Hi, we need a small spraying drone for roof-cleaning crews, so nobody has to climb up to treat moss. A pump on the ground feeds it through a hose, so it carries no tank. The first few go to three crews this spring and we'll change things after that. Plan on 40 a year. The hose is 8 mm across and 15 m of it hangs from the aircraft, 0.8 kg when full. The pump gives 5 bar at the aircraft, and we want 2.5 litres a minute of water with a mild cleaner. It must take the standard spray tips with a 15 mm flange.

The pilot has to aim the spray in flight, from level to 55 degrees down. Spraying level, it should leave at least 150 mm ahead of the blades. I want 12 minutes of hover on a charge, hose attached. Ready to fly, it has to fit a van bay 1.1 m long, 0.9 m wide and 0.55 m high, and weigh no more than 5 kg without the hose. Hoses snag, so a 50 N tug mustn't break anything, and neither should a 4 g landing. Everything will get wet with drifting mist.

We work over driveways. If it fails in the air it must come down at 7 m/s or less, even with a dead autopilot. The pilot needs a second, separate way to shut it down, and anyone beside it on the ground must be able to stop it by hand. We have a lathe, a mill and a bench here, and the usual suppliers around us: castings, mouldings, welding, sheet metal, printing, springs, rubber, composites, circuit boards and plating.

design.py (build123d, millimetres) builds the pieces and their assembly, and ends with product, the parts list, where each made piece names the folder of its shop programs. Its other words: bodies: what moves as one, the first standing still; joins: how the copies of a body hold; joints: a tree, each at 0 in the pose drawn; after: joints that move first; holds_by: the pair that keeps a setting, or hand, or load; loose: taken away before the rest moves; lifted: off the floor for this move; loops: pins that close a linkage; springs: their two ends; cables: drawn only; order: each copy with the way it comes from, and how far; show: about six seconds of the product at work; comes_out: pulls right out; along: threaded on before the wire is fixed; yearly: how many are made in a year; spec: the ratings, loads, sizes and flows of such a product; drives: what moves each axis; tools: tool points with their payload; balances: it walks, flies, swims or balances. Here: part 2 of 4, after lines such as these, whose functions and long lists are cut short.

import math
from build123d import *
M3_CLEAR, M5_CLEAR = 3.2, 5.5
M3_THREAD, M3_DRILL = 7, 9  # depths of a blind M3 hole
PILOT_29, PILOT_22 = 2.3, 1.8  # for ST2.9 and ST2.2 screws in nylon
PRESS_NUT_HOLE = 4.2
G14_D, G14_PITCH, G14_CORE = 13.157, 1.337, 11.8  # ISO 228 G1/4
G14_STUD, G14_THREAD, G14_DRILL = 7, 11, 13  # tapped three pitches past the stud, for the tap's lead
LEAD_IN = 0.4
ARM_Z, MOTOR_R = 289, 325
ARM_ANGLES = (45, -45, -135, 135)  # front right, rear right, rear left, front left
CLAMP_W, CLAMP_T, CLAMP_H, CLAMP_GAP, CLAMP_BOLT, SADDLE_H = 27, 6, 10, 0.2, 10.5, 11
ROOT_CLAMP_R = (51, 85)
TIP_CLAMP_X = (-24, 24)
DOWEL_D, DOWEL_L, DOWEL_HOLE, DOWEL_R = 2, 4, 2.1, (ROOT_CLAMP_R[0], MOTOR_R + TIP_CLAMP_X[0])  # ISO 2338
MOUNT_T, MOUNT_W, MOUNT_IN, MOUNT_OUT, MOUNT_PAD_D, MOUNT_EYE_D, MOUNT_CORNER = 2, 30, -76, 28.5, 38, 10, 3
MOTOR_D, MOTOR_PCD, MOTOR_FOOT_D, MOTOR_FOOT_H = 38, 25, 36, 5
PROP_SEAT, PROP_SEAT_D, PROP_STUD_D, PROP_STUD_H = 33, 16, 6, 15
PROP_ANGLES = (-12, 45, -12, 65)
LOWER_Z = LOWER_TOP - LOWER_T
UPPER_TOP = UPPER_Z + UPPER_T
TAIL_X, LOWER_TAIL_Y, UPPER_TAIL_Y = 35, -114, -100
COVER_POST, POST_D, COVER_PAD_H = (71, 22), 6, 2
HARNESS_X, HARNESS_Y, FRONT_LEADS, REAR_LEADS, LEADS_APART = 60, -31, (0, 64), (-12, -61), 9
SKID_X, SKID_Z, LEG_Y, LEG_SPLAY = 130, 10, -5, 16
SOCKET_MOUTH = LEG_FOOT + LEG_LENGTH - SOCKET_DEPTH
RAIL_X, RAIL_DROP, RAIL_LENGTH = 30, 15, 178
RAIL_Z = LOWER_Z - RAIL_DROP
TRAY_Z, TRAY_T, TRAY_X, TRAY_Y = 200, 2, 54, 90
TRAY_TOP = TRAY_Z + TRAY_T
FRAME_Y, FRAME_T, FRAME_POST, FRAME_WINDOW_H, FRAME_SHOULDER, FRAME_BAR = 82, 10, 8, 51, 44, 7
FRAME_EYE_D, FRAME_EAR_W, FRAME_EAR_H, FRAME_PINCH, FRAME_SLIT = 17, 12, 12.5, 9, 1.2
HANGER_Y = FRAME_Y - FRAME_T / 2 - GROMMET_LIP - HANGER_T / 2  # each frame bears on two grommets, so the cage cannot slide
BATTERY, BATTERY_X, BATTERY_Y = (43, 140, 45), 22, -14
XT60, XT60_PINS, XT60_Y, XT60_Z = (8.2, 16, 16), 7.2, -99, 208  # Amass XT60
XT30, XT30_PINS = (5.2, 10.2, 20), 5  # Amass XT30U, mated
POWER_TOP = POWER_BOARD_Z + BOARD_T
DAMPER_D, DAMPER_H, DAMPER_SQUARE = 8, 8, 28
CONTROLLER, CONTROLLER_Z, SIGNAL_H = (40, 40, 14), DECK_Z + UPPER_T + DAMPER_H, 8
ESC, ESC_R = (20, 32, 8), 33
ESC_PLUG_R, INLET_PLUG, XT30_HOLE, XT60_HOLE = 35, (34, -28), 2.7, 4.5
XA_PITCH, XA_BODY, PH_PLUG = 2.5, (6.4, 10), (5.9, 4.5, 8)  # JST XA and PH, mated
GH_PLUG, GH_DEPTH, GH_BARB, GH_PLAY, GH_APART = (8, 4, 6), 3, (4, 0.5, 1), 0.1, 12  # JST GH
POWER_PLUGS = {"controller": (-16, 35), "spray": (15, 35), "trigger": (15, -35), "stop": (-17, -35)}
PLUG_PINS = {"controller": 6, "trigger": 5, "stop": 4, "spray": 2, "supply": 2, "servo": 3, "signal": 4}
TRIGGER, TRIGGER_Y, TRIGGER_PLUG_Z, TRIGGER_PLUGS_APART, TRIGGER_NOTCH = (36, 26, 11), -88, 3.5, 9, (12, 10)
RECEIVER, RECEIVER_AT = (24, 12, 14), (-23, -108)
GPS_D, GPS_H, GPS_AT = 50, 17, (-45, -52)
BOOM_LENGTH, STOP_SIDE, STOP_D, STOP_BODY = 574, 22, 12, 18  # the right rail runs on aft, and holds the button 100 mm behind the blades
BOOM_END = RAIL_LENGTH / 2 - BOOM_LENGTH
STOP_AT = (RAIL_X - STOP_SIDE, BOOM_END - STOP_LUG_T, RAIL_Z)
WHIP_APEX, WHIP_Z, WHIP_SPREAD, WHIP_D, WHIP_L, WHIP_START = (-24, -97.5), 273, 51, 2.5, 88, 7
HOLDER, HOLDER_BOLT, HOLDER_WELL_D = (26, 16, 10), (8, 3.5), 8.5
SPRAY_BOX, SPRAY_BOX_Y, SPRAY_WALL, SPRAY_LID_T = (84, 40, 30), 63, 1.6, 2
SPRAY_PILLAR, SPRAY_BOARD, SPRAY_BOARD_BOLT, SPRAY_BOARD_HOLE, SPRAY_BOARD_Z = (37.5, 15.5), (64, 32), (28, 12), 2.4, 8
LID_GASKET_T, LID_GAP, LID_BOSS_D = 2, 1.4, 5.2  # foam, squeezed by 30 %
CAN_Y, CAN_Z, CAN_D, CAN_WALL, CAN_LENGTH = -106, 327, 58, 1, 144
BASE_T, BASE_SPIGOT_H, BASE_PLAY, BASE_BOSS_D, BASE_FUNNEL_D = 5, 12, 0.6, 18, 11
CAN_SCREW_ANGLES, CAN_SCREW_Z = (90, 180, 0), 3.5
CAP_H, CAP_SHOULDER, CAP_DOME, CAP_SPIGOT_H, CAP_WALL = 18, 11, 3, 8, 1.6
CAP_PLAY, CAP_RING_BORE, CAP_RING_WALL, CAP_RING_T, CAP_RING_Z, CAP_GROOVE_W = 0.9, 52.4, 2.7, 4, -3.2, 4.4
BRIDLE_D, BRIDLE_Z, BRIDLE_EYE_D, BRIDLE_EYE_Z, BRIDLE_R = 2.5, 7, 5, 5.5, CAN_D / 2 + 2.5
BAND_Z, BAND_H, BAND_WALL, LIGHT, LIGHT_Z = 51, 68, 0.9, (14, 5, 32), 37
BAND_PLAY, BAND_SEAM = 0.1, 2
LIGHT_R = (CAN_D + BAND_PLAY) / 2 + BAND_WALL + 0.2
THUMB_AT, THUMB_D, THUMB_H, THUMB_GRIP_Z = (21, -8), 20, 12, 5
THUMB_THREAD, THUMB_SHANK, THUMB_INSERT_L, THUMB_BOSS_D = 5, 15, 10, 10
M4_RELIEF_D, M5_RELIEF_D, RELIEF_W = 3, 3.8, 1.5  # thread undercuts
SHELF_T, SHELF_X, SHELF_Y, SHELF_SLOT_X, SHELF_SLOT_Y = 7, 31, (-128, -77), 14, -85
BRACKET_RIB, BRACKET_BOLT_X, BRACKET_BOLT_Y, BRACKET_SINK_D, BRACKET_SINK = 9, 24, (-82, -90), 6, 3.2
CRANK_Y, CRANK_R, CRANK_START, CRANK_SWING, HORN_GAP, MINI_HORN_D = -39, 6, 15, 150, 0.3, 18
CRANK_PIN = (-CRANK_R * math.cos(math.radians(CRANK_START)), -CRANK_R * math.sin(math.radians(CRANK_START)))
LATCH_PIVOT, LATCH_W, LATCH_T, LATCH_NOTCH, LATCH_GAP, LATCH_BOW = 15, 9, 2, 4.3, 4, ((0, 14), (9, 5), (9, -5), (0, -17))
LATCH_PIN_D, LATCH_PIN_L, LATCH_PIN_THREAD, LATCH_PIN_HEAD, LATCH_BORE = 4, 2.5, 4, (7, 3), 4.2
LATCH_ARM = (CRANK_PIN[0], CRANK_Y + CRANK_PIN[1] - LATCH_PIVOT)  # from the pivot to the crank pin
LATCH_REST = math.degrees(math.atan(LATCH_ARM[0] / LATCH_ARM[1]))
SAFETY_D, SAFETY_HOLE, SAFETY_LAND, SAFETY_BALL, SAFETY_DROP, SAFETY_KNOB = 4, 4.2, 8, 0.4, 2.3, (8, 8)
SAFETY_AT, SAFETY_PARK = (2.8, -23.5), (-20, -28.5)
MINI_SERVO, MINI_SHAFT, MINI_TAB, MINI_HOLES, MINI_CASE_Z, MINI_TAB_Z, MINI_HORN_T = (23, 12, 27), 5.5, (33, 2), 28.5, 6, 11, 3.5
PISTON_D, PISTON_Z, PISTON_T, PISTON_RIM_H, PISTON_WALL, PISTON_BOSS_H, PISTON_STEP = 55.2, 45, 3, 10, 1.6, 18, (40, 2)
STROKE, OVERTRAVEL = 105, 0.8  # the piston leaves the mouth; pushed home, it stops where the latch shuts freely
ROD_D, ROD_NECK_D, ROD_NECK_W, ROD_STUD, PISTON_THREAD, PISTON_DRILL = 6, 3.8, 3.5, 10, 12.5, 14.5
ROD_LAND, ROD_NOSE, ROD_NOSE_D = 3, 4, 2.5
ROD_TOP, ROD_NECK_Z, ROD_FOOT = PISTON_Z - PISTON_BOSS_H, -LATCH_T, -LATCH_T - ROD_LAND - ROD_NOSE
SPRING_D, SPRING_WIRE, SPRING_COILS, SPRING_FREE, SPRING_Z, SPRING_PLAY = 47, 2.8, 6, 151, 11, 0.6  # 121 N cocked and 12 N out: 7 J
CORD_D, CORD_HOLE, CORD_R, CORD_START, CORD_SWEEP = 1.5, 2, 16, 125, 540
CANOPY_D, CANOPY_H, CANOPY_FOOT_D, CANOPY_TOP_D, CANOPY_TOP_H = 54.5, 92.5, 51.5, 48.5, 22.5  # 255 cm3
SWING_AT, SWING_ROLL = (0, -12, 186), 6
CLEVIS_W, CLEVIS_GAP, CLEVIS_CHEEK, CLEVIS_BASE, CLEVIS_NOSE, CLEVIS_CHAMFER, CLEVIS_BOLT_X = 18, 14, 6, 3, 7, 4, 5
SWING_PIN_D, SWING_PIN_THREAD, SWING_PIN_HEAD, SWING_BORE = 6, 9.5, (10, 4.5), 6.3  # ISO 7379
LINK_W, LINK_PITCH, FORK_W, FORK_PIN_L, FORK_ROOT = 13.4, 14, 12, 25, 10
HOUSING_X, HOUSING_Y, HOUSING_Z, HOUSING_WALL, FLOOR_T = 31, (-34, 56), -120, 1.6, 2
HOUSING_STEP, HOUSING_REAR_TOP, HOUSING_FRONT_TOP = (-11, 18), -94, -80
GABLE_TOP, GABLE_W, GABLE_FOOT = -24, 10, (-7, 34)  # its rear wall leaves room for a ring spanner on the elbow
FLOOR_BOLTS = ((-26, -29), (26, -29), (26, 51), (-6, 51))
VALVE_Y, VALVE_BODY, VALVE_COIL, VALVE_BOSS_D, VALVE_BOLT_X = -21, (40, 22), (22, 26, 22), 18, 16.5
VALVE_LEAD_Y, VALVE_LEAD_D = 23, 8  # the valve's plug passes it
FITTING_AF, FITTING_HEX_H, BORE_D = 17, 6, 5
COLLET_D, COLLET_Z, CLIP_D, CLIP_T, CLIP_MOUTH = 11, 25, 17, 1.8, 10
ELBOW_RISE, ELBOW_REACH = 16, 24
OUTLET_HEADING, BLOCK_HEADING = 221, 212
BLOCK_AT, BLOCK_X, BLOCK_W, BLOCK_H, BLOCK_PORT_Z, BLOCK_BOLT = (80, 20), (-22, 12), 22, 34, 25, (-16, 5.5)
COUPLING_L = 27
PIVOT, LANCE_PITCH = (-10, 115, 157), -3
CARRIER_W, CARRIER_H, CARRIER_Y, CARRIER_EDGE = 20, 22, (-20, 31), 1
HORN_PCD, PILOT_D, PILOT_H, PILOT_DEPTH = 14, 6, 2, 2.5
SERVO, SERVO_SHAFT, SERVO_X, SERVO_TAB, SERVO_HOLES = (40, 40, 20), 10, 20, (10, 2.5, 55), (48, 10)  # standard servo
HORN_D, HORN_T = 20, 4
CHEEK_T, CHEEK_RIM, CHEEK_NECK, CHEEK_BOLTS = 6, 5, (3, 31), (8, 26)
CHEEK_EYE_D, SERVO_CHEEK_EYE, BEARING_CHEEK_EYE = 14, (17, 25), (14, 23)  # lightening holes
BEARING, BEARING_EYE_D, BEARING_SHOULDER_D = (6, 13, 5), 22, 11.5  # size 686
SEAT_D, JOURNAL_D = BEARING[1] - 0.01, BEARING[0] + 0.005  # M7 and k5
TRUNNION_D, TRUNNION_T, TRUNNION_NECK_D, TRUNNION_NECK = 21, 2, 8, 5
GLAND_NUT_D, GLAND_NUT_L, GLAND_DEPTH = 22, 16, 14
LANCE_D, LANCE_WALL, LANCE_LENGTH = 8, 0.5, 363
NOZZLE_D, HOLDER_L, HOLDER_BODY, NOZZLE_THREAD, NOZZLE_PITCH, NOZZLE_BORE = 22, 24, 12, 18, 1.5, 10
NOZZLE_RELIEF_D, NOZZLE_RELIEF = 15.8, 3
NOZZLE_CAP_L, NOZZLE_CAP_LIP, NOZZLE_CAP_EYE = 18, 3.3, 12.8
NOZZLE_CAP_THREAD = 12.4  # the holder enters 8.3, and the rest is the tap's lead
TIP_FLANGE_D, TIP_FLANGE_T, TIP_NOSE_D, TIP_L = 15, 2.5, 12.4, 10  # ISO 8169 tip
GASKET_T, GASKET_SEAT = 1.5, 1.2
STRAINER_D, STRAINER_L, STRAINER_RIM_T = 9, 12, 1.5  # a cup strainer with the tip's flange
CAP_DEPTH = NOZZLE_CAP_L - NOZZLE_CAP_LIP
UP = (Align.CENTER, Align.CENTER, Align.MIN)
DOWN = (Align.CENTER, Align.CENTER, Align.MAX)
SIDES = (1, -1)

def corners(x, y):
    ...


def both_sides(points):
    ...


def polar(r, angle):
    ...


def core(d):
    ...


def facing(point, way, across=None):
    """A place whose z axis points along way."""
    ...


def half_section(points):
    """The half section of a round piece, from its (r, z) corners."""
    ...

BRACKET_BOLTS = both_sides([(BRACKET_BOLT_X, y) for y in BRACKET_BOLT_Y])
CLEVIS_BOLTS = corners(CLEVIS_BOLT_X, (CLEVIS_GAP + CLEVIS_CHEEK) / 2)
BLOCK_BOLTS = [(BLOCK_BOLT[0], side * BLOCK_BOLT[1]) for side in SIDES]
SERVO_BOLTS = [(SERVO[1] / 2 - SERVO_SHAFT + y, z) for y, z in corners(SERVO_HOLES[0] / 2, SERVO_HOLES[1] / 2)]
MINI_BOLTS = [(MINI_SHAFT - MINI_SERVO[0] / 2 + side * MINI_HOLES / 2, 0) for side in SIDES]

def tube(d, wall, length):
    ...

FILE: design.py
def make_lid_gasket():
    with BuildPart() as piece:
        with BuildSketch():
            RectangleRounded(*SPRAY_BOX[:2], 4)
        extrude(amount=LID_GASKET_T)
        with Locations(*corners(*SPRAY_PILLAR)):
            Hole(LID_BOSS_D / 2 + 0.1)
    return piece.part


WHIP_WAYS = [(side * math.sin(math.radians(WHIP_SPREAD)), -math.cos(math.radians(WHIP_SPREAD)), 0) for side in SIDES]


def make_antenna_holder():
    """It hangs from z = 0; the two whips meet in its well."""
    with BuildPart() as piece:
        with BuildSketch(), Locations((0, -1)):
            RectangleRounded(*HOLDER[:2], 2)
        extrude(amount=-HOLDER[2])
        Hole(HOLDER_WELL_D / 2, HOLDER[2] - 2)
        with Locations((0, BRACKET_BOLT_Y[1] - WHIP_APEX[1])):  # room for a tail post's screw
            Hole(POST_D / 2 + 0.7)
        with Locations(*both_sides([HOLDER_BOLT])):
            Hole(M3_CLEAR / 2 + 0.1)
        with Locations(*[facing((0, 0, WHIP_Z - LOWER_Z), way) for way in WHIP_WAYS]):
            Cylinder(WHIP_D / 2 + 0.1, HOLDER[0], align=UP, mode=Mode.SUBTRACT)
    return piece.part


# ================================================================ parachute
def make_canister_bracket():
    """It stands on the upper plate at z = 0, bolted through to the tail posts. The canister stands on its shelf."""
    h, rear, front = CAN_Z - UPPER_TOP, *SHELF_Y
    with BuildPart() as piece:
        with BuildSketch(Plane.XY.offset(h)):
            with Locations((0, (rear + front) / 2)):
                RectangleRounded(2 * SHELF_X, front - rear, 6)
            with Locations((0, SHELF_SLOT_Y)):
                RectangleRounded(2 * SHELF_SLOT_X, front - rear, 6, align=(Align.CENTER, Align.MAX), mode=Mode.SUBTRACT)
        extrude(amount=-SHELF_T)
        with BuildSketch():
            with Locations(*both_sides([(BRACKET_BOLT_X, (UPPER_TAIL_Y + front) / 2)])):
                RectangleRounded(BRACKET_RIB, front - UPPER_TAIL_Y, 4)
        extrude(amount=h - SHELF_T)
        with Locations(*[(x, y, h) for x, y in BRACKET_BOLTS]):
            CounterBoreHole(M3_CLEAR / 2 + 0.1, BRACKET_SINK_D / 2, BRACKET_SINK)
        with Locations(*[(x, CAN_Y + y, h) for x, y in both_sides([THUMB_AT])]):
            Hole(M5_CLEAR / 2, SHELF_T)
    return piece.part


def make_canister_base():
    """The latch swings on its underside, z = 0. The spring stands on its ledge, and its boss stops the piston 0.8 mm past cocked."""
    r, spigot, top = CAN_D / 2, CAN_D / 2 - CAN_WALL - BASE_PLAY / 2, BASE_T + BASE_SPIGOT_H
    wall, ledge, boss, stop = SPRING_D / 2 + SPRING_PLAY, SPRING_D / 2 - SPRING_WIRE - 2, BASE_BOSS_D / 2, ROD_TOP - OVERTRAVEL
    seat, guide, funnel = MINI_TAB_Z + HORN_GAP, ROD_D / 2 + 0.25, BASE_FUNNEL_D / 2
    with BuildPart() as piece:
        revolve(half_section([(guide, 0), (r, 0), (r, BASE_T), (spigot, BASE_T), (spigot, top - 1), (spigot - 1, top), (wall + LEAD_IN, top), (wall, top - LEAD_IN), (wall, SPRING_Z),
                              (ledge, SPRING_Z), (ledge, BASE_T), (boss, BASE_T), (boss, stop - 1), (boss - 1, stop), (funnel, stop), (guide, stop - ROD_NOSE)]), Axis.Z)
        with Locations(*both_sides([THUMB_AT])):
            Cylinder(THUMB_BOSS_D / 2, SPRING_Z, align=UP)
            Hole(THUMB_THREAD / 2 + 0.5, SPRING_Z)
        with Locations((0, LATCH_PIVOT)):
            Box(LATCH_W, 2 * (LATCH_PIVOT - boss + 1), SPRING_Z - 1, align=UP)
            Hole(2, 8)
        with Locations((MINI_SHAFT - MINI_SERVO[0] / 2, CRANK_Y)):
            Box(MINI_TAB[0] + 3, MINI_SERVO[1] + 4, seat, align=UP)
            with Locations((0, MINI_SERVO[1] + 1)):
                Box(MINI_TAB[0] + 3, MINI_SERVO[1], BASE_T, align=UP)
            Box(MINI_SERVO[0] + 0.5, MINI_SERVO[1] + 0.5, seat, align=UP, mode=Mode.SUBTRACT)
        with Locations((0, CRANK_Y)):
            Hole(MINI_HORN_D / 2 + 0.5, BASE_T)
        with Locations(*[(x, y + CRANK_Y, seat) for x, y in MINI_BOLTS]):
            Hole(PILOT_22 / 2, 7)
        with Locations((*SAFETY_PARK, -SAFETY_DROP)):
            Cylinder(SAFETY_KNOB[0] / 2 + 0.5, SAFETY_DROP + SAFETY_LAND, align=UP)
        with Locations(SAFETY_AT, SAFETY_PARK):
            Hole(SAFETY_HOLE / 2, SAFETY_LAND)
            with Locations((0, 0, SAFETY_LAND)):
                Cylinder(SAFETY_HOLE / 2 + SAFETY_BALL, SPRING_Z - SAFETY_LAND, align=UP, mode=Mode.SUBTRACT)
        with Locations(polar(CORD_R, CORD_START), *both_sides([polar(CORD_R, -45)])):  # the piston's cord, and two drains
            Hole(CORD_HOLE / 2)
        with Locations(*[facing((*polar(spigot, a), BASE_T + CAN_SCREW_Z), (*polar(1, a), 0)) for a in CAN_SCREW_ANGLES]):
            Hole(PILOT_29 / 2, 7)
    return piece.part


def make_canister_cap():
    """It lies on the canister's rim at z = 0, where its foam ring keeps it; the bridle leaves by its eye."""
    r, spigot, bore = CAN_D / 2, CAN_D / 2 - CAN_WALL - CAP_PLAY / 2, CAP_RING_BORE / 2 - CAP_WALL
    with BuildPart() as piece:
        with BuildSketch(Plane.XZ) as section:
            Polygon((0, -CAP_SPIGOT_H), (spigot - 0.6, -CAP_SPIGOT_H), (spigot, 1 - CAP_SPIGOT_H), (spigot, 0), (r, 0), (r, CAP_H), (0, CAP_H + CAP_DOME), align=None)
            fillet(section.vertices().group_by(Axis.Y)[-2], CAP_SHOULDER)
            with Locations((CAP_RING_BORE / 2, CAP_RING_Z)):
                Rectangle(CAP_RING_WALL, CAP_GROOVE_W, align=(Align.MIN, Align.CENTER), mode=Mode.SUBTRACT)
        revolve(axis=Axis.Z)
        with BuildSketch(Plane.XZ) as room:
            Polygon((0, -CAP_SPIGOT_H), (bore, -CAP_SPIGOT_H), (bore, 0), (r - CAP_WALL, 2), (r - CAP_WALL, CAP_H - CAP_WALL), (0, CAP_H + CAP_DOME - CAP_WALL), align=None)
            fillet(room.vertices().group_by(Axis.Y)[-2], CAP_SHOULDER - CAP_WALL)
        revolve(axis=Axis.Z, mode=Mode.SUBTRACT)
        with Locations(facing((0, r, BRIDLE_EYE_Z), (0, 1, 0))):
            Hole(BRIDLE_EYE_D / 2, 3 * CAP_WALL)
    return piece.part


def make_cap_ring():
    """Foam, squeezed by a third: it holds the cap with about 10 N."""
    return tube(CAP_RING_BORE + 2 * CAP_RING_WALL, CAP_RING_WALL, CAP_RING_T)


def make_light_band():
    """A sleeve round the canister, with a flat seat for the light; its open seam lets it fit any tube."""
    r = (CAN_D + BAND_PLAY) / 2
    with BuildPart() as piece:
        Cylinder(r + BAND_WALL, BAND_H, align=UP)
        with Locations((0, -r, LIGHT_Z)):
            Box(LIGHT[0], 2 * (LIGHT_R - r), LIGHT[2])
        with Locations((0, r)):
            Box(BAND_SEAM, 4 * BAND_WALL, BAND_H, align=UP, mode=Mode.SUBTRACT)
        Hole(r)
    return piece.part


def make_thumb_screw():
    r, shank, relief = THUMB_D / 2, THUMB_THREAD / 2, M5_RELIEF_D / 2
    with BuildPart() as piece:
        revolve(half_section([(0, -THUMB_SHANK), (shank - LEAD_IN, -THUMB_SHANK), (shank, LEAD_IN - THUMB_SHANK), (shank, -RELIEF_W), (relief, -RELIEF_W), (relief, 0), (6, 0), (6, 2),
                              (r - 1, THUMB_GRIP_Z - 1), (r, THUMB_GRIP_Z), (r, THUMB_H - 1), (r - 1, THUMB_H), (0, THUMB_H)]), Axis.Z)
    return piece.part


def make_latch():
    """A lever of 3.7 to 1, whose notch holds the piston rod's neck at the origin; the crank pin swings it to +x. Notch and pins take PTFE grease."""
    near, far = math.hypot(*LATCH_ARM) - 0.5, LATCH_PIVOT - CRANK_Y + CRANK_R + 0.5
    with BuildPart() as piece:
        with BuildSketch():
            Polygon(*LATCH_BOW, align=None)
            with Locations(Pos(0, LATCH_PIVOT) * Rot(0, 0, -90 - LATCH_REST)):
                SlotCenterPoint((far / 2, 0), (far, 0), LATCH_W)
                SlotCenterPoint(((near + far) / 2, 0), (far, 0), LATCH_BORE, mode=Mode.SUBTRACT)
                Circle(LATCH_BORE / 2, mode=Mode.SUBTRACT)
            Polygon((0, -LATCH_GAP), (0, LATCH_GAP), (-LATCH_W, LATCH_GAP + LATCH_W), (-LATCH_W, -LATCH_GAP - LATCH_W), align=None, mode=Mode.SUBTRACT)
            Circle(LATCH_NOTCH / 2, mode=Mode.SUBTRACT)
        extrude(amount=LATCH_T)
    return piece.part


def make_safety_pin():
    """Its sprung ball keeps it in either hole: parked in flight, and beside the latch on the ground, where it blocks the lever."""
    r, tip = SAFETY_D / 2, SAFETY_LAND + 3
    with BuildPart() as piece:
        revolve(half_section([(0, -SAFETY_DROP), (r, -SAFETY_DROP), (r, tip - LEAD_IN), (r - LEAD_IN, tip), (0, tip)]), Axis.Z)
        with Locations((0, 0, -SAFETY_DROP)):
            Cylinder(SAFETY_KNOB[0] / 2, SAFETY_KNOB[1], align=DOWN)
        with Locations((r + SAFETY_BALL - 0.8, 0, SAFETY_LAND + 0.6)):
            Sphere(0.8)
    return piece.part


def make_piston_rod():
    """z = 0 is the canister's underside; its nose finds the base's funnel, and its stud is M4."""
    r, neck, relief = ROD_D / 2, ROD_NECK_D / 2, M4_RELIEF_D / 2
    stud = [(r, 0), (relief, 0), (relief, RELIEF_W), (2, RELIEF_W), (2, ROD_STUD - LEAD_IN), (2 - LEAD_IN, ROD_STUD), (0, ROD_STUD)]
    with BuildPart() as piece:
        revolve(half_section([(0, ROD_FOOT), (ROD_NOSE_D / 2, ROD_FOOT), (r, ROD_FOOT + ROD_NOSE), (r, ROD_NECK_Z), (neck, ROD_NECK_Z), (neck, ROD_NECK_Z + ROD_NECK_W),
                              (r, ROD_NECK_Z + ROD_NECK_W), *[(x, ROD_TOP + z) for x, z in stud]]), Axis.Z)
    return piece.part


def make_piston():
    """The spring bears on z = 0, round the step; the canopy stands in the cup. A stick pushes it home to cock it."""
    r, boss, top, step, drop = PISTON_D / 2, BASE_BOSS_D / 2, PISTON_T + PISTON_RIM_H, PISTON_STEP[0] / 2, PISTON_STEP[1]
    with BuildPart() as piece:
        revolve(half_section([(0, -PISTON_BOSS_H), (boss - 1, -PISTON_BOSS_H), (boss, 1 - PISTON_BOSS_H), (boss, -drop), (step - 1, -drop), (step, 1 - drop), (step, 0), (r - 1, 0), (r, 1),
                              (r, top), (r - PISTON_WALL, top), (r - PISTON_WALL, PISTON_T), (0, PISTON_T)]), Axis.Z)
        with Locations((0, 0, -PISTON_BOSS_H)):
            Hole(2, PISTON_THREAD)
            Hole(core(4) / 2, PISTON_DRILL)
        with Locations(polar(CORD_R, CORD_START + CORD_SWEEP)):
            Hole(CORD_HOLE / 2)
    return piece.part


def make_ejector_spring():
    return tube(SPRING_D, SPRING_WIRE, PISTON_Z - SPRING_Z)


def make_canopy():
    """Pressed into its bag, which keeps it off the canister's wall; its top reaches into the cap."""
    with BuildPart() as piece:
        Cylinder(CANOPY_FOOT_D / 2, CANOPY_H, align=UP)
        with Locations((0, 0, CANOPY_H)):
            Cylinder(CANOPY_D / 2, CANOPY_H - PISTON_RIM_H - 1, align=DOWN)
            Cylinder(CANOPY_TOP_D / 2, CANOPY_TOP_H, align=UP)
        rims = piece.edges().filter_by(GeomType.CIRCLE).sort_by(Axis.Z)
        fillet([rims[0], rims[-1]], 5)
    return piece.part


def make_release_servo():
    """Its shaft points down along z, to the horn on z = 0."""
    with BuildPart() as piece:
        with Locations((MINI_SHAFT - MINI_SERVO[0] / 2, 0, MINI_CASE_Z)):
            Box(*MINI_SERVO, align=UP)
        fillet(piece.edges().filter_by(Axis.Z), 1)
        with Locations((MINI_SHAFT - MINI_SERVO[0] / 2, 0, MINI_TAB_Z)):
            Box(MINI_TAB[0], MINI_SERVO[1] - 2, MINI_TAB[1], align=UP)
        with Locations(*MINI_BOLTS):
            Hole(1.15)
        Hole(2.45, MINI_CASE_Z + 3)
    return piece.part


def make_release_horn():
    with BuildPart() as piece:
        Cylinder(MINI_HORN_D / 2, MINI_HORN_T, align=UP)
        Cylinder(2.4, MINI_CASE_Z + 3, align=UP)
        with Locations(CRANK_PIN):
            Hole(1.5)
    return piece.part


# ================================================================ valve housing and hanger
def make_clevis():
    """Its bolt lies along y through the origin; the bolt's shoulder seats on the tapped cheek."""
    drop, outer = TRAY_Z - SWING_AT[2], CLEVIS_GAP / 2 + CLEVIS_CHEEK
    with BuildPart() as piece:
        with BuildSketch(Plane.XZ) as outline:
            with Locations((0, drop)):
                Rectangle(CLEVIS_W, drop + CLEVIS_NOSE, align=(Align.CENTER, Align.MAX))
            chamfer(outline.vertices().group_by(Axis.Y)[0], CLEVIS_CHAMFER)
        extrude(amount=outer, both=True)
        with Locations((0, 0, drop - CLEVIS_BASE)):
            Box(CLEVIS_W, CLEVIS_GAP, 2 * drop, align=DOWN, mode=Mode.SUBTRACT)
        with Locations(Plane.XZ):
            Hole(2.5)
        with Locations(Plane.XZ.offset(outer)):
            Hole(SWING_PIN_D / 2 + 0.05, CLEVIS_CHEEK)
        with Locations(*[(x, y, drop) for x, y in CLEVIS_BOLTS]):
            Hole(1.5, M3_THREAD)
            Hole(core(3) / 2, M3_DRILL)
    return piece.part


def make_swing_link():
    """The cross of the hose's cardan: it rolls on the clevis's bolt at the origin, and the housing pitches on its lower bore."""
    with BuildPart() as piece:
        with BuildSketch(Plane.XZ):
            Circle(LINK_W / 2)
            Rectangle(LINK_W, LINK_PITCH / 2, align=DOWN[1:])
        extrude(amount=LINK_W / 2, both=True)
        with BuildSketch(Plane.YZ), Locations((0, -LINK_PITCH)):
            Circle(LINK_W / 2)
            Rectangle(LINK_W, LINK_PITCH / 2, align=UP[1:])
        extrude(amount=LINK_W / 2, both=True)
        with Locations(Plane.XZ, Plane.YZ.shift_origin((0, 0, -LINK_PITCH))):
            Hole(SWING_BORE / 2)
    return piece.part


def housing_block(inset):
    """The stepped, gabled outside of the valve housing, or with an inset the room in it."""
    (rear, front), x, top = HOUSING_Y, HOUSING_X - inset, GABLE_TOP - inset
    with BuildPart(mode=Mode.PRIVATE) as block:
        with BuildSketch(Plane.YZ):
            Polygon((rear + inset, HOUSING_Z), (front - inset, HOUSING_Z), (front - inset, HOUSING_FRONT_TOP - inset), (GABLE_FOOT[1] - inset, HOUSING_FRONT_TOP + 4 - inset), (GABLE_W - inset, top),
                    (GABLE_FOOT[0] + inset, top), (GABLE_FOOT[0] + inset, HOUSING_REAR_TOP - inset), (rear + inset, HOUSING_REAR_TOP - inset), align=None)
        extrude(amount=x, both=True)
        with BuildSketch(Plane.XZ):
            Polygon((-x, HOUSING_Z), (x, HOUSING_Z), (x, HOUSING_FRONT_TOP - inset), (GABLE_W - inset, top), (inset - GABLE_W, top), (-x, HOUSING_FRONT_TOP - inset), align=None)
        extrude(amount=front, both=True, mode=Mode.INTERSECT)
        with Locations((HOUSING_STEP[0] + inset, HOUSING_STEP[1] - inset, HOUSING_Z)):
            Box(HOUSING_X, front, -HOUSING_Z, align=(Align.MAX, Align.MIN, Align.MIN), mode=Mode.SUBTRACT)
    return block.part


def make_valve_housing():
    """The clevis's bolt passes through the origin."""
    outside, room = housing_block(0), housing_block(HOUSING_WALL)
    with BuildPart() as piece:
        add(outside)
        add(room, mode=Mode.SUBTRACT)
        with BuildSketch(Plane.YZ), Locations((0, -LINK_PITCH)):
            Circle(FORK_W / 2)
            Rectangle(FORK_W, FORK_ROOT - GABLE_TOP - LINK_PITCH, align=DOWN[1:])
        extrude(amount=FORK_PIN_L / 2, both=True)
        with Locations((0, 0, GABLE_TOP)):
            Box(CLEVIS_GAP, FORK_W, -GABLE_TOP, align=UP, mode=Mode.SUBTRACT)
        with Locations(Plane.YZ.shift_origin((0, 0, -LINK_PITCH))):
            Hole(SWING_PIN_D / 2 + 0.05)
        with Locations(*[(x, y, HOUSING_Z) for x, y in FLOOR_BOLTS]):
            Box(8, 8, 12, align=UP)
            Hole(PILOT_29 / 2, 10)
        with Locations((0, VALVE_Y, HOUSING_REAR_TOP)):
            Hole(VALVE_BOSS_D / 2 + 0.2, 2 * HOUSING_WALL)
            with Locations(*both_sides([(VALVE_BOLT_X, 0)])):
                Hole(M3_CLEAR / 2 + 0.1, 2 * HOUSING_WALL)
        with Locations((0, VALVE_LEAD_Y, GABLE_TOP)):
            Hole(VALVE_LEAD_D / 2, GABLE_TOP - HOUSING_FRONT_TOP)
    return piece.part


def make_housing_floor():
    (rear, front), (step_x, step_y) = HOUSING_Y, HOUSING_STEP
    with BuildPart() as piece:
        with BuildSketch():
            Polygon((-HOUSING_X, rear), (HOUSING_X, rear), (HOUSING_X, front), (step_x, front), (step_x, step_y), (-HOUSING_X, step_y), align=None)
        extrude(amount=FLOOR_T)
        chamfer(piece.edges().group_by(Axis.Z)[0], LEAD_IN)
        with Locations(*FLOOR_BOLTS, (GABLE_W, GABLE_FOOT[1])):  # the last is a drain
            Hole(M3_CLEAR / 2)
        with Locations((0, VALVE_Y)):
            Hole(VALVE_BOSS_D / 2 + 0.2)
    return piece.part


VALVE_H = HOUSING_REAR_TOP - HOUSING_WALL - HOUSING_Z


def make_valve():
    """It stands on the housing's floor at z = 0, with its inlet below and its outlet above."""
    top = VALVE_H + HOUSING_WALL
    with BuildPart() as piece:
        Box(*VALVE_BODY, VALVE_H, align=UP)
        with Locations((0, 0, -FLOOR_T)):
            Cylinder(VALVE_BOSS_D / 2, top + FLOOR_T, align=UP)
        with BuildSketch(Plane.XZ.offset(-VALVE_BODY[1] / 2)), Locations((0, VALVE_H / 2)):
            RectangleRounded(VALVE_COIL[0], VALVE_COIL[2], 4)
        extrude(amount=-VALVE_COIL[1])
        with Locations((0, VALVE_LEAD_Y - VALVE_Y - 1, VALVE_H / 2)):
            Box(14, 12, 14)
        Hole(BORE_D / 2)
        with Locations((0, 0, -FLOOR_T), (0, 0, top)):
            Hole(G14_D / 2, G14_THREAD)
        with Locations(*[(side * VALVE_BOLT_X, 0, VALVE_H) for side in SIDES]):
            Hole(1.5, M3_DRILL)
    return piece.part


def make_outlet_block():
    """Liquid comes in from below and leaves along +x."""
    with BuildPart() as piece:
        with Locations((sum(BLOCK_X) / 2, 0)):
            Box(BLOCK_X[1] - BLOCK_X[0], BLOCK_W, BLOCK_H, align=UP)
        fillet(piece.edges().filter_by(Axis.Z), 1.5)
        Hole(BORE_D / 2, BLOCK_PORT_Z)
        with Locations((0, 0, 0), facing((BLOCK_X[1], 0, BLOCK_PORT_Z), (1, 0, 0))):
            Hole(G14_D / 2, G14_THREAD)
            Hole(G14_CORE / 2, G14_DRILL)
        with Locations(*BLOCK_BOLTS):
            Hole(1.5, M3_THREAD)
            Hole(core(3) / 2, M3_DRILL)
    return piece.part


def fitting_stud():
    """The G1/4 stud and the hexagon that all fittings share; the hexagon seats on z = 0."""
    with BuildPart(mode=Mode.PRIVATE) as stud:
        with BuildSketch():
            RegularPolygon(FITTING_AF / 2, 6, major_radius=False, rotation=30)
        extrude(amount=FITTING_HEX_H)
        Cylinder(G14_D / 2, G14_STUD, align=DOWN)
    return stud.part


def make_inlet_fitting():
    stud = fitting_stud()
    with BuildPart() as piece:
        add(stud)
        revolve(half_section([(0, 6), (5.5, 6), (5.5, 12), (7.5, 13), (7.5, 24), (COLLET_D / 2, COLLET_Z), (COLLET_D / 2, 27), (7, 27), (7, 29), (0, 29)]), Axis.Z)
        Hole(BORE_D / 2)
    return piece.part


def make_collet_clip():
    """It sits behind the inlet's release ring, so that a knock cannot free the hose."""
    with BuildPart() as piece:
        with BuildSketch():
            Circle(CLIP_D / 2)
            with Locations((-CLIP_D / 2, 0)):
                SlotOverall(CLIP_D / 2, 5)
            Circle(COLLET_D / 2, mode=Mode.SUBTRACT)
            Rectangle(CLIP_D, CLIP_MOUTH, align=(Align.MIN, Align.CENTER), mode=Mode.SUBTRACT)
        extrude(amount=CLIP_T)
    return piece.part


def make_elbow(hose_d):
    """Its hose leaves along +x."""
    stud = fitting_stud()
    with BuildPart() as piece:
        add(stud)
        Cylinder(hose_d / 2 + 2.5, ELBOW_RISE, align=UP)
        with Locations(facing((0, 0, ELBOW_RISE), (1, 0, 0))):
            Sphere(hose_d / 2 + 2.8)
            Cylinder(hose_d / 2 + 2.3, ELBOW_REACH, align=UP)
            with Locations((0, 0, ELBOW_REACH - 12)):
                Cylinder(hose_d / 2 + 3.2, 9, align=UP)
            Cylinder(BORE_D / 2 - 0.3, ELBOW_REACH, align=UP, mode=Mode.SUBTRACT)
        with Locations((0, 0, ELBOW_RISE + BORE_D / 2)):
            Cylinder(BORE_D / 2, ELBOW_RISE + BORE_D / 2 + G14_STUD, align=DOWN, mode=Mode.SUBTRACT)
    return piece.part


def make_coupling():
    stud = fitting_stud()
    with BuildPart() as piece:
        add(stud)
        revolve(half_section([(0, 6), (5.5, 6), (5.5, 14), (4.2, 15), (4.2, 18), (5, 18), (5, COUPLING_L - 1), (4, COUPLING_L), (0, COUPLING_L)]), Axis.Z)
        Hole(BORE_D / 2 - 0.5)
    return piece.part


def make_tube_fitting():
    stud, top = fitting_stud(), FITTING_HEX_H + GLAND_NUT_L
    with BuildPart() as piece:
        add(stud)
        revolve(half_section([(0, 6), (7.5, 6), (7.5, 7.5), (GLAND_NUT_D / 2, 7.5), (GLAND_NUT_D / 2, top - 3), (GLAND_NUT_D / 2 - 3, top), (0, top)]), Axis.Z)
        with Locations((0, 0, 7)), PolarLocations(GLAND_NUT_D / 2 + 0.8, 8):
            Cylinder(2, GLAND_NUT_L, align=UP, mode=Mode.SUBTRACT)
        Hole(BORE_D / 2)
        with Locations((0, 0, top)):
            Hole(LANCE_D / 2, GLAND_DEPTH)
    return piece.part


# ================================================================ lance
def make_servo_cheek():
    """It lies in xy, with the pivot at the origin and the tray at the top."""
    drop, middle = TRAY_Z - PIVOT[2], SERVO[1] / 2 - SERVO_SHAFT
    half, high = SERVO_HOLES[0] / 2 + CHEEK_RIM, SERVO[2] / 2 + CHEEK_RIM
    with BuildPart() as piece:
        with BuildSketch() as outline:
            Polygon((middle - half, -high), (middle + half, -high), (middle + half, high), (CHEEK_NECK[1], high + 8), (CHEEK_NECK[1], drop),
                    (CHEEK_NECK[0], drop), (CHEEK_NECK[0], high + 8), (CHEEK_NECK[0] - 8, high), (middle - half, high), align=None)
            fillet(outline.vertices().filter_by_position(Axis.Y, -high, high + 8), 4.5)
            with Locations((middle, 0)):
                RectangleRounded(SERVO[1] + 0.5, SERVO[2] + 0.5, 2.2, mode=Mode.SUBTRACT)
        extrude(amount=CHEEK_T)
        with Locations(*SERVO_BOLTS):
            Hole(1.5)
        with Locations(SERVO_CHEEK_EYE):
            Hole(CHEEK_EYE_D / 2)
        with Locations(*[facing((x, drop, CHEEK_T / 2), (0, 1, 0)) for x in CHEEK_BOLTS]):
            Hole(1.5, M3_THREAD)
            Hole(core(3) / 2, M3_DRILL)
    return piece.part


def make_bearing_cheek():
    """It lies in xy, with the pivot at the origin; the bearing goes in from the top face."""
    drop, r = TRAY_Z - PIVOT[2], BEARING_EYE_D / 2
    with BuildPart() as piece:
        with BuildSketch() as outline:
            Polygon((-r, -r), (r - 2, -r), (CHEEK_NECK[1], drop - 14), (CHEEK_NECK[1], drop), (CHEEK_NECK[0], drop), (CHEEK_NECK[0], drop - 14), (-r, r / 2), align=None)
            fillet(outline.vertices().filter_by_position(Axis.Y, -r, drop - 14), 8)
        extrude(amount=CHEEK_T)
        Hole(BEARING_SHOULDER_D / 2)
        with Locations((0, 0, CHEEK_T)):
            Hole(SEAT_D / 2, BEARING[2])
        with Locations(BEARING_CHEEK_EYE):
            Hole(CHEEK_EYE_D / 2)
        with Locations(*[facing((x, drop, CHEEK_T / 2), (0, 1, 0)) for x in CHEEK_BOLTS]):
            Hole(1.5, M3_THREAD)
            Hole(core(3) / 2, M3_DRILL)
    return piece.part


HORN_BOLTS = [(0, side * HORN_PCD / 2) for side in SIDES]

def make_lance_carrier():
    """It turns about x; the liquid runs through it along y."""
    with BuildPart() as piece:
        with Locations((0, sum(CARRIER_Y) / 2)):
            Box(CARRIER_W, CARRIER_Y[1] - CARRIER_Y[0], CARRIER_H)
        chamfer(piece.edges().filter_by(Axis.Y), CARRIER_EDGE)
        with Locations(Plane.XZ):
            Hole(BORE_D / 2)
        with Locations(*[facing((0, y, 0), (0, 1, 0)) for y in CARRIER_Y]):
            Hole(G14_D / 2, G14_THREAD)
            Hole(G14_CORE / 2, G14_DRILL)
        with Locations(*[Plane.YZ.offset(side * CARRIER_W / 2) for side in SIDES]):
            Hole(PILOT_D / 2, PILOT_DEPTH)
        with Locations(Plane.YZ), Locations(*HORN_BOLTS):
            Hole(M3_CLEAR / 2)
    return piece.part


def make_trunnion():
    """Its flange lies on the carrier at z = 0."""
    r, neck, journal, pilot = TRUNNION_D / 2, TRUNNION_NECK_D / 2, JOURNAL_D / 2, PILOT_D / 2 - 0.03
    shoulder = TRUNNION_T + TRUNNION_NECK
    with BuildPart() as piece:
        revolve(half_section([(0, -PILOT_H), (pilot - LEAD_IN, -PILOT_H), (pilot, LEAD_IN - PILOT_H), (pilot, 0), (r, 0), (r, TRUNNION_T), (neck, TRUNNION_T), (neck, shoulder), (journal, shoulder),
                              (journal, shoulder + BEARING[2] - LEAD_IN), (journal - LEAD_IN, shoulder + BEARING[2]), (0, shoulder + BEARING[2])]), Axis.Z)
        with Locations(*HORN_BOLTS):
            Hole(M3_CLEAR / 2)
    return piece.part


def make_lance_servo():
    """The case's top is z = 0, and its shaft points down."""
    middle = SERVO[1] / 2 - SERVO_SHAFT
    with BuildPart() as piece:
        with BuildSketch(), Locations((middle, 0)):
            RectangleRounded(SERVO[1], SERVO[2], 2.2)
        extrude(amount=SERVO[0])
        chamfer(piece.edges().group_by(Axis.Z)[-1], 1)
        with BuildSketch(Plane.XY.offset(SERVO_TAB[0])), Locations((middle, 0)):
            RectangleRounded(SERVO_TAB[2], SERVO[2] - 1, 2)
        extrude(amount=SERVO_TAB[1])
        Cylinder(6.5, 2, align=DOWN)
        Hole(3.05, 4)
        with Locations(*SERVO_BOLTS):
            Hole(M3_CLEAR / 2 + 0.1)
    return piece.part


def make_lance_horn():
    """The servo's splined shaft with its disc horn, which lies on the carrier at z = 0."""
    case = SERVO_X - CARRIER_W / 2
    with BuildPart() as piece:
        revolve(half_section([(0, -PILOT_H), (PILOT_D / 2 - 0.03, -PILOT_H), (PILOT_D / 2 - 0.03, 0), (HORN_D / 2, 0), (HORN_D / 2, HORN_T), (4.5, HORN_T), (4.5, case - 2.5),
                              (3, case - 2.5), (3, case + 4), (0, case + 4)]), Axis.Z)
        with Locations(*HORN_BOLTS):
            Hole(1.5)
    return piece.part


def make_nozzle_holder():
    """G1/4 at z = 0, M18 x 1.5 for the cap at the far end."""
    r, thread, relief = NOZZLE_D / 2, NOZZLE_THREAD / 2, NOZZLE_RELIEF_D / 2
    with BuildPart() as piece:
        revolve(half_section([(0, 0), (r - 1, 0), (r, 1), (r, HOLDER_BODY - 1), (r - 1, HOLDER_BODY), (relief, HOLDER_BODY), (relief, HOLDER_BODY + NOZZLE_RELIEF),
                              (thread, HOLDER_BODY + NOZZLE_RELIEF), (thread, HOLDER_L - 1), (thread - 1, HOLDER_L), (0, HOLDER_L)]), Axis.Z)
        Hole(NOZZLE_BORE / 2)
        Hole(G14_D / 2, G14_THREAD)
        Hole(G14_CORE / 2, G14_DRILL)
    return piece.part


def make_nozzle_cap():
    """Its open end is z = 0; its lip draws tip and strainer onto their gaskets."""
    r = NOZZLE_D / 2
    with BuildPart() as piece:
        revolve(half_section([(0, 0), (r - 1, 0), (r, 1), (r, NOZZLE_CAP_L - 2), (r - 2, NOZZLE_CAP_L), (0, NOZZLE_CAP_L)]), Axis.Z)
        Hole(NOZZLE_CAP_EYE / 2)
        Hole(NOZZLE_THREAD / 2, NOZZLE_CAP_THREAD)
        Hole((NOZZLE_THREAD - NOZZLE_PITCH) / 2, CAP_DEPTH)
    return piece.part


def make_nozzle_tip():
    with BuildPart() as piece:
        Cylinder(TIP_FLANGE_D / 2, TIP_FLANGE_T, align=UP)
        Cylinder(TIP_NOSE_D / 2, TIP_L, align=UP)
        chamfer(piece.edges().sort_by(Axis.Z)[-1], 1.5)
        Hole(2.5, TIP_L - 4)
        Hole(0.9)
        with Locations((0, 0, TIP_L)):
            Box(TIP_NOSE_D, 1.4, 5, mode=Mode.SUBTRACT)
    return piece.part


def make_nozzle_gasket():
    return tube(TIP_FLANGE_D, (TIP_FLANGE_D - NOZZLE_BORE) / 2, GASKET_T)


def make_strainer():
    """A slotted basket that hangs by its rim from z = 0."""
    with BuildPart() as piece:
        Cylinder(TIP_FLANGE_D / 2, STRAINER_RIM_T, align=DOWN)
        Cylinder(STRAINER_D / 2, STRAINER_L, align=DOWN)
        Hole(STRAINER_D / 2 - 1, STRAINER_L - 1)
        with Locations((0, 0, -STRAINER_L / 2 - 1)), PolarLocations(STRAINER_D / 2, 6):
            Box(3, 1.6, STRAINER_L - 6, mode=Mode.SUBTRACT)
    return piece.part


# ================================================================ bought electrics
def make_case(size, corner=2):
    """A cased unit that stands on z = 0."""
    with BuildPart() as piece:
        with BuildSketch():
            RectangleRounded(size[0], size[1], corner)
        extrude(amount=size[2])
        chamfer(piece.edges().group_by(Axis.Z)[-1], corner / 2)
    return piece.part


def make_battery():
    with BuildPart() as piece:
        Box(*BATTERY, align=UP)
        fillet(piece.edges(), 4)
    return piece.part


def make_speed_controller():
    with BuildPart() as piece:
        Box(*ESC, align=UP)
        with Locations((0, 0, ESC[2])), GridLocations(3.2, 0, 5, 1):
            Box(1.6, ESC[1] - 6, 4, mode=Mode.SUBTRACT)
    return piece.part


def socketed_case(size, corner, sockets):
    """A cased unit with a socket at each place; the place's z axis points out of the case."""
    body = make_case(size, corner)
    with BuildPart() as piece:
        add(body)
        with Locations(*sockets):
            Box(GH_PLUG[0] + GH_PLAY, GH_PLUG[1] + GH_PLAY, GH_DEPTH, align=DOWN, mode=Mode.SUBTRACT)
            with Locations((0, (GH_PLUG[1] + GH_BARB[1]) / 2, -GH_DEPTH / 2)):
                Box(*[size + GH_PLAY for size in GH_BARB], mode=Mode.SUBTRACT)
    return piece.part


def side_socket(heading, reach, along, z):
    return Rot(0, 0, heading) * Pos(reach, along, z) * Location(Plane.YZ)


# four throttle lines, then power board, spray board, radio receiver, trigger unit and satellite receiver
CONTROLLER_SOCKETS = [side_socket(heading, CONTROLLER[0] / 2, k * GH_APART, SIGNAL_H) for heading, k in ((0, -1), (-90, -1), (180, -1), (90, -1), (90, 1), (90, 0), (-90, 0), (-90, 1), (180, 1))]
# release servo, light and buzzer
TRIGGER_SOCKETS = [side_socket(-90, TRIGGER[1] / 2, k * TRIGGER_PLUGS_APART, TRIGGER_PLUG_Z) for k in (-1, 0, 1)]


def make_flight_controller():
    return socketed_case(CONTROLLER, 3, CONTROLLER_SOCKETS)


def make_trigger_unit():
    return socketed_case(TRIGGER, 2, TRIGGER_SOCKETS)


def make_damper():
    with BuildPart() as piece:
        r = DAMPER_D / 2
        revolve(half_section([(0, 0), (r, 0), (r, 2), (r - 1, DAMPER_H / 2), (r, DAMPER_H - 2), (r, DAMPER_H), (0, DAMPER_H)]), Axis.Z)
    return piece.part


def make_satellite_receiver():
    with BuildPart() as piece:
        Cylinder(GPS_D / 2, GPS_H, align=UP)
        fillet(piece.edges().filter_by(GeomType.CIRCLE).sort_by(Axis.Z)[-1], 4)
    return piece.part


def make_stop_button():
    with BuildPart() as piece:
        revolve(half_section([(0, -STOP_BODY), (STOP_D / 2 - 1, -STOP_BODY), (STOP_D / 2 - 1, -10), (STOP_D / 2, -10), (STOP_D / 2, 0), (8.5, 0), (8.5, 2), (6, 3), (6, 5), (4, 6), (0, 6)]), Axis.Z)
    return piece.part


def make_whip():
    with BuildPart() as piece:
        Cylinder(WHIP_D / 2, WHIP_L, align=UP)
        with Locations((0, 0, WHIP_L)):
            Cylinder(WHIP_D / 2 + 0.6, 9, align=DOWN)
    return piece.part


def xt_outline(size):
    """Two cut corners key the plug."""
    with BuildSketch() as outline:
        Rectangle(size[0], size[1])
        chamfer(outline.vertices().group_by(Axis.Y)[-1], size[0] / 3.5)
    return outline.sketch


def make_xt_pair(size):
    """A mated plug and socket on a board."""
    with BuildPart() as piece:
        extrude(xt_outline(size), size[2])
    return piece.part


def make_battery_socket():
    with BuildPart() as piece:
        extrude(xt_outline(XT60), XT60[2])
        extrude(Pos(0, 0, XT60[2]) * xt_outline((XT60[0] - 2, XT60[1] - 2)), -7, mode=Mode.SUBTRACT)
    return piece.part


def make_battery_plug():
    with BuildPart() as piece:
        extrude(xt_outline(XT60), XT60[2])
        extrude(xt_outline((XT60[0] - 2, XT60[1] - 2)), -7)
        with Locations(*[(side * XT60[0] / 2, 0, 5) for side in SIDES]):
            Box(1, XT60[1] - 7, 6, mode=Mode.SUBTRACT)
    return piece.part


def make_signal_plug(size):
    with BuildPart() as piece:
        Box(*size, align=UP)
        with Locations((0, -size[1] / 2, 2)):
            Box(size[0] - 4, 1.6, size[2], align=UP, mode=Mode.SUBTRACT)
    return piece.part


def make_xa_pair(name):
    return make_signal_plug(((PLUG_PINS[name] + 1) * XA_PITCH, *XA_BODY))


def make_gh_plug():
    """The barb of its latch catches in the socket; the latch's key is left out"""
    with BuildPart() as piece:
        Box(*GH_PLUG)
        with Locations((0, (GH_PLUG[1] + GH_BARB[1]) / 2, -GH_DEPTH / 2)):
            Box(*GH_BARB)
    return piece.part


# ================================================================ standard parts
def make_screw(d, length, head_d, head_h, crown, key):
    """The head bears on z = 0; key is the hexagon socket's size, or 0 for a cross recess."""
    with BuildPart() as piece:
        Cylinder(head_d / 2, head_h, align=UP)
        fillet(piece.edges().filter_by(GeomType.CIRCLE).sort_by(Axis.Z)[-1], crown)
        Cylinder(d / 2, length, align=DOWN)
        chamfer(piece.edges().filter_by(GeomType.CIRCLE).sort_by(Axis.Z)[0], 0.12 * d)
        with BuildSketch(Plane.XY.offset(head_h)):
            if key:
                RegularPolygon(key / 2, 6, major_radius=False)
            else:
                Rectangle(d, d / 5)
                Rectangle(d / 5, d)
        extrude(amount=-0.55 * head_h, mode=Mode.SUBTRACT)
    return piece.part


def make_cap_screw(length):
    return make_screw(3, length, 5.5, 3, 0.3, 2.5)


def make_button_screw(length):
    return make_screw(3, length, 5.7, 1.65, 1.4, 2)


def make_shoulder_screw(d, length, thread_d, thread_l, head):
    """The shoulder seats on z = 0."""
    with BuildPart() as piece:
        with Locations((0, 0, length)):
            add(make_screw(thread_d, length + thread_l, *head, 0.3, d / 2))
        Cylinder(d / 2 - 0.02, length, align=UP)
    return piece.part


def make_dowel():
    with BuildPart() as piece:
        Cylinder(DOWEL_D / 2, DOWEL_L, align=UP)
        chamfer(piece.edges().filter_by(GeomType.CIRCLE), DOWEL_D / 10)
    return piece.part


def make_tapping_screw(d, length):
    return make_screw(d, length, {2.2: 4.2, 2.9: 5.5}[d], 0.83 * d, 0.35 * d, 0)


def make_nut(d, across, height, collar=0):
    with BuildPart() as piece:
        with BuildSketch():
            RegularPolygon(across / 2, 6, major_radius=False)
        extrude(amount=height)
        Cylinder(across / 2 - 0.2, height + collar, align=UP)
        Hole(d / 2)
    return piece.part


def make_press_nut():
    with BuildPart() as piece:
        Cylinder(3.15, 1.5, align=UP)
        Cylinder(PRESS_NUT_HOLE / 2, 0.9, align=DOWN)
        Hole(1.5)
    return piece.part


def make_insert(d, length):
    with BuildPart() as piece:
        Cylinder(d / 2 + 0.5, length, align=DOWN)
        Hole(d / 2)
    return piece.part


def make_bearing(bore, outside, width):
    return tube(outside, (outside - bore) / 2, width)


def make_bearing_ring(outer):
    bore, outside, width = BEARING
    return tube(outside, (outside - 8.2) / 2 - 0.05, width) if outer else tube(8.2, (8.2 - bore) / 2, width)


# ================================================================ where things sit
FLIP = Rot(180, 0, 0)
ALONG_X, ALONG_Y = Location(Plane.YZ), Rot(-90, 0, 0)
ARMS = [Pos(0, 0, ARM_Z) * Rot(0, 0, angle) for angle in ARM_ANGLES]
MOUNTS = [arm * Pos(MOTOR_R, 0, SADDLE_H) for arm in ARMS]
MOTORS = [mount * Pos(0, 0, MOUNT_T) for mount in MOUNTS]
PROPS = [Pos(motor.position) * Pos(0, 0, PROP_SEAT) * Rot(0, 0, angle) for motor, angle in zip(MOTORS, PROP_ANGLES)]
CLAMP_PAIR = [ALONG_X, FLIP * ALONG_X]  # upper, lower
ROOTS = [arm * Pos(r, 0, 0) for arm in ARMS for r in ROOT_CLAMP_R]
FRONT_TIPS, REAR_TIPS = [[ARMS[k] * Pos(MOTOR_R + x, 0, 0) for k in pair for x in TIP_CLAMP_X] for pair in ((0, 3), (1, 2))]
LEGS = [Pos(side * SKID_X, LEG_Y, SKID_Z) * Rot(0, -side * LEG_SPLAY, 0) for side in SIDES]
SOCKETS = [leg * Pos(0, 0, SOCKET_MOUTH) * Rot(0, 0, 90 - 90 * side) for leg, side in zip(LEGS, SIDES)]
TEES = [leg * Rot(0, 0, turn) for leg in LEGS for turn in (0, 180)]
HANGERS = [Pos(x, y, RAIL_Z) * Location(Plane.XZ) for x, y in corners(RAIL_X, HANGER_Y)]
PINCHES = [facing((x, y, RAIL_Z + FRAME_PINCH), (x, 0, 0), (0, 1, 0)) for x, y in [*corners(RAIL_X, FRAME_Y), (RAIL_X, BOOM_END + FRAME_T / 2)]]  # the last is the button holder's
QUARTERS = [Rot(0, 0, angle - 45) for angle in ARM_ANGLES]
CAN = Pos(0, CAN_Y, CAN_Z)
CAP = CAN * Pos(0, 0, BASE_T + CAN_LENGTH)
RELEASE = CAN * Pos(0, CRANK_Y, HORN_GAP)
SPRAY = Pos(0, SPRAY_BOX_Y, TRAY_TOP + SPRAY_BOX[1] / 2) * ALONG_Y
LID = SPRAY * Pos(0, 0, SPRAY_BOX[2] + LID_GAP)
STOP = Pos(STOP_AT) * Location(Plane.XZ)
CONTROLLER_PLUGS = [Pos(0, 0, CONTROLLER_Z) * socket for socket in CONTROLLER_SOCKETS]
TRIGGER_PLUGS = [Pos(0, TRIGGER_Y, UPPER_TOP) * socket for socket in TRIGGER_SOCKETS]
WHIPS = [facing((*WHIP_APEX, WHIP_Z), way) * Pos(0, 0, WHIP_START) for way in WHIP_WAYS]
SWING = Pos(SWING_AT) * Rot(0, SWING_ROLL, 0)
FORK_PIN = SWING * Pos(-FORK_PIN_L / 2, 0, -LINK_PITCH) * ALONG_X
INLET = SWING * Pos(0, VALVE_Y, HOUSING_Z - FLOOR_T) * FLIP
OUTLET = SWING * Pos(0, VALVE_Y, HOUSING_REAR_TOP) * Rot(0, 0, OUTLET_HEADING)
BLOCK = Pos(*BLOCK_AT, TRAY_TOP)
BLOCK_IN = BLOCK * Rot(0, 0, BLOCK_HEADING) * FLIP
BLOCK_OUT = BLOCK * Pos(BLOCK_X[1], 0, BLOCK_PORT_Z) * ALONG_X
YOKE = Pos(PIVOT)
LANCE = YOKE * Rot(LANCE_PITCH, 0, 0)
LANCE_IN = LANCE * facing((0, CARRIER_Y[0], 0), (0, -1, 0), (1, 0, 0))
TRUNNION = LANCE * facing((-CARRIER_W / 2, 0, 0), (-1, 0, 0), (0, 1, 0))


def along_lance(y):
    return LANCE * Pos(0, y, 0) * ALONG_Y


# ================================================================ cable ways
def spot(place, x=0, y=0, z=0):
    return tuple((place * Pos(x, y, z)).position)


def bent(points, d):
    """Points and headings along straight runs from corner to corner, each corner rounded to three diameters."""
    points, radius = [Vector(p) for p in points], 3.1 * d
    way = [(points[0], (points[1] - points[0]).normalized())]
    for before, corner, after in zip(points, points[1:], points[2:]):
        a, b = (corner - before).normalized(), (after - corner).normalized()
        half = math.radians(a.get_angle(b)) / 2
        leg, bulge = radius * math.tan(half), radius / math.cos(half) - radius
        way += [(corner - a * leg, a), (corner + (b - a).normalized() * bulge, (a + b).normalized()), (corner + b * leg, b)]
    way.append((points[-1], (points[-1] - points[-2]).normalized()))
    return [step for k, step in enumerate(way) if k == 0 or (step[0] - way[k - 1][0]).length > 0.5]


def looped(points):
    """Points and headings along a free loop; its first and last runs are straight."""
    points = [Vector(p) for p in points]
    runs = [(b - a).normalized() for a, b in zip(points, points[1:])]
    return list(zip(points, [runs[0], runs[0], *[(a + b).normalized() for a, b in zip(runs[1:-2], runs[2:-1])], runs[-1], runs[-1]]))


def coiled(place, r, start, sweep, rise):
    """Points and headings along a helix about the z axis of place."""
    count = math.ceil(abs(sweep) / 45)
    steps = [(start + sweep * k / count, rise * k / count) for k in range(count + 1)]
    turn = r * math.radians(sweep)
    return [(Vector(spot(place, *polar(r, a), z)), (Vector(spot(place, *polar(turn, a + 90), rise)) - place.position).normalized()) for a, z in steps]


def cable(d, finish, way, first="frame", last="frame", held=(2, 2)):
    """The first and the last so many points ride on the bodies that its ends are fixed to."""
    bodies = [first if k < held[0] else last if k >= len(way) - held[1] else "frame" for k in range(len(way))]
    return {"d": d, "finish": finish, "through": [[body, [round(v, 2) for v in p], [round(v, 3) for v in h]] for body, (p, h) in zip(bodies, way)]}


def cores(d, finishes, way, across, **ends):
    """Cores that lie side by side, at first in the direction across."""
    across, sides = Vector(across), []
    for _, ahead in way:
        across = (across - ahead * across.dot(ahead)).normalized()
        sides.append(across)
    shifts = [(k - (len(finishes) - 1) / 2) * d for k in range(len(finishes))]
    return [cable(d, finish, [(p + side * shift, h) for (p, h), side in zip(way, sides)], **ends) for shift, finish in zip(shifts, finishes)]


RED, BLACK, WHITE, GREY = "#c8281e plastic", "black rubber", "white plastic", "#6a6d72 plastic"
POWER_PAIR, SERVO_LEAD, BALANCE_LEAD = (RED, BLACK), (BLACK, RED, WHITE), (BLACK, *[RED] * 6)
MAIN_D, SUPPLY_LEAD_D, PHASE_D, THIN_LEAD_D = 3.8, 3, 3, 1.2  # 12, 16, 16 and 24 AWG
ESC_Z, SIGNAL_Z = UPPER_TOP + ESC[2] / 2, CONTROLLER_Z + SIGNAL_H
ESC_IN, ESC_OUT = ESC_R - ESC[0] / 2, ESC_R + ESC[0] / 2
PLUG_TOP = POWER_TOP + XA_BODY[1]
PLUG_ARCH = PLUG_TOP + 10
BATTERY_END, TRIGGER_FACE, RECEIVER_FACE = BATTERY_Y - BATTERY[1] / 2, TRIGGER_Y + TRIGGER[1] / 2, RECEIVER_AT[1] + RECEIVER[1] / 2
RECEIVER_WAY, STOP_WAY, SUPPLY_WAY, SIGNAL_WAY = [(x + side * LEADS_APART / 2, y) for x, y in (REAR_LEADS, FRONT_LEADS) for side in SIDES]
SPRAY_LEAD_Z = SPRAY_BOX[2] - 2.7
INLET_PAIR = (*XT60[:2], 24)
X, Y = (1, 0, 0), (0, 1, 0)


def signal_lead(finishes, points, across=X, **ends):
    return cores(THIN_LEAD_D, finishes, bent(points, 1.3 * THIN_LEAD_D), across, **ends)


def phase_lead(arm, quarter, s):
    """From the speed controller down through the upper plate, along the arm's bore and round its end to the motor."""
    top, low, turn = SADDLE_H + MOUNT_T + 2.5, -3.5, MOTOR_R + 35
    return cable(PHASE_D, BLACK, bent([spot(quarter, ESC_IN, s, ESC_Z), spot(quarter, 10 + s, s, ESC_Z), spot(quarter, 10 + s, 10 - 0.414 * s, ARM_Z + low),
                                       spot(arm, turn, -s, low), spot(arm, turn, -s, top), spot(arm, MOTOR_R + MOTOR_FOOT_D / 2, -s, top)], PHASE_D))


def controller_supply(quarter):
    plug, arch, far = POWER_TOP + XT30[2], POWER_TOP + XT30[2] + 10, ESC_OUT + 11
    way = [spot(quarter, x, 0, z) for x, z in ((ESC_PLUG_R, plug), (ESC_PLUG_R, arch), (far, arch), (far, ESC_Z), (ESC_OUT, ESC_Z))]
    return cores(SUPPLY_LEAD_D, POWER_PAIR, bent(way, SUPPLY_LEAD_D), spot(quarter, *Y))


def tail(plug):
    """Where the lead leaves a unit's plug."""
    return spot(plug, 0, 0, GH_PLUG[2] / 2)


def controller_signal(quarter, plug):
    way = [spot(quarter, x, -GH_APART, z) for x, z in ((ESC_OUT + 5.5, SIGNAL_Z), (ESC_OUT + 5.5, ESC_Z), (ESC_OUT, ESC_Z))]
    return signal_lead((WHITE, BLACK), [tail(plug), *way], spot(quarter, *Y))


def harness(side):
    """Each core in a black braided sleeve: from a battery socket along the tray's side, and up through a grommet in the tray and in each plate to the power board."""
    x, y, low, plug = side * HARNESS_X, side * HARNESS_Y, XT60_Z - 14, POWER_TOP + INLET_PAIR[2]
    inlet = [side * v for v in INLET_PLUG]
    return cores(MAIN_D, ["black fabric"] * 2, bent([(x, XT60_Y, XT60_Z), (x, XT60_Y, low), (x, y, low), (x, y, plug + 13), (*inlet, plug + 13), (*inlet, plug)], MAIN_D), Y)


def battery_lead(side, loop):
    x, top, low = side * HARNESS_X, XT60_Z + 2 * XT60[2], TRAY_TOP + 10
    return cores(MAIN_D, POWER_PAIR, looped([(x, XT60_Y, top), (x, XT60_Y, top + 1), *loop, (side * BATTERY_X, BATTERY_END - 8, low), (side * BATTERY_X, BATTERY_END, low)]), (0, side, 0))


def plug_lead(name, finishes, *rest):
    return signal_lead(finishes, [(*POWER_PLUGS[name], PLUG_TOP), (*POWER_PLUGS[name], PLUG_ARCH), *rest])
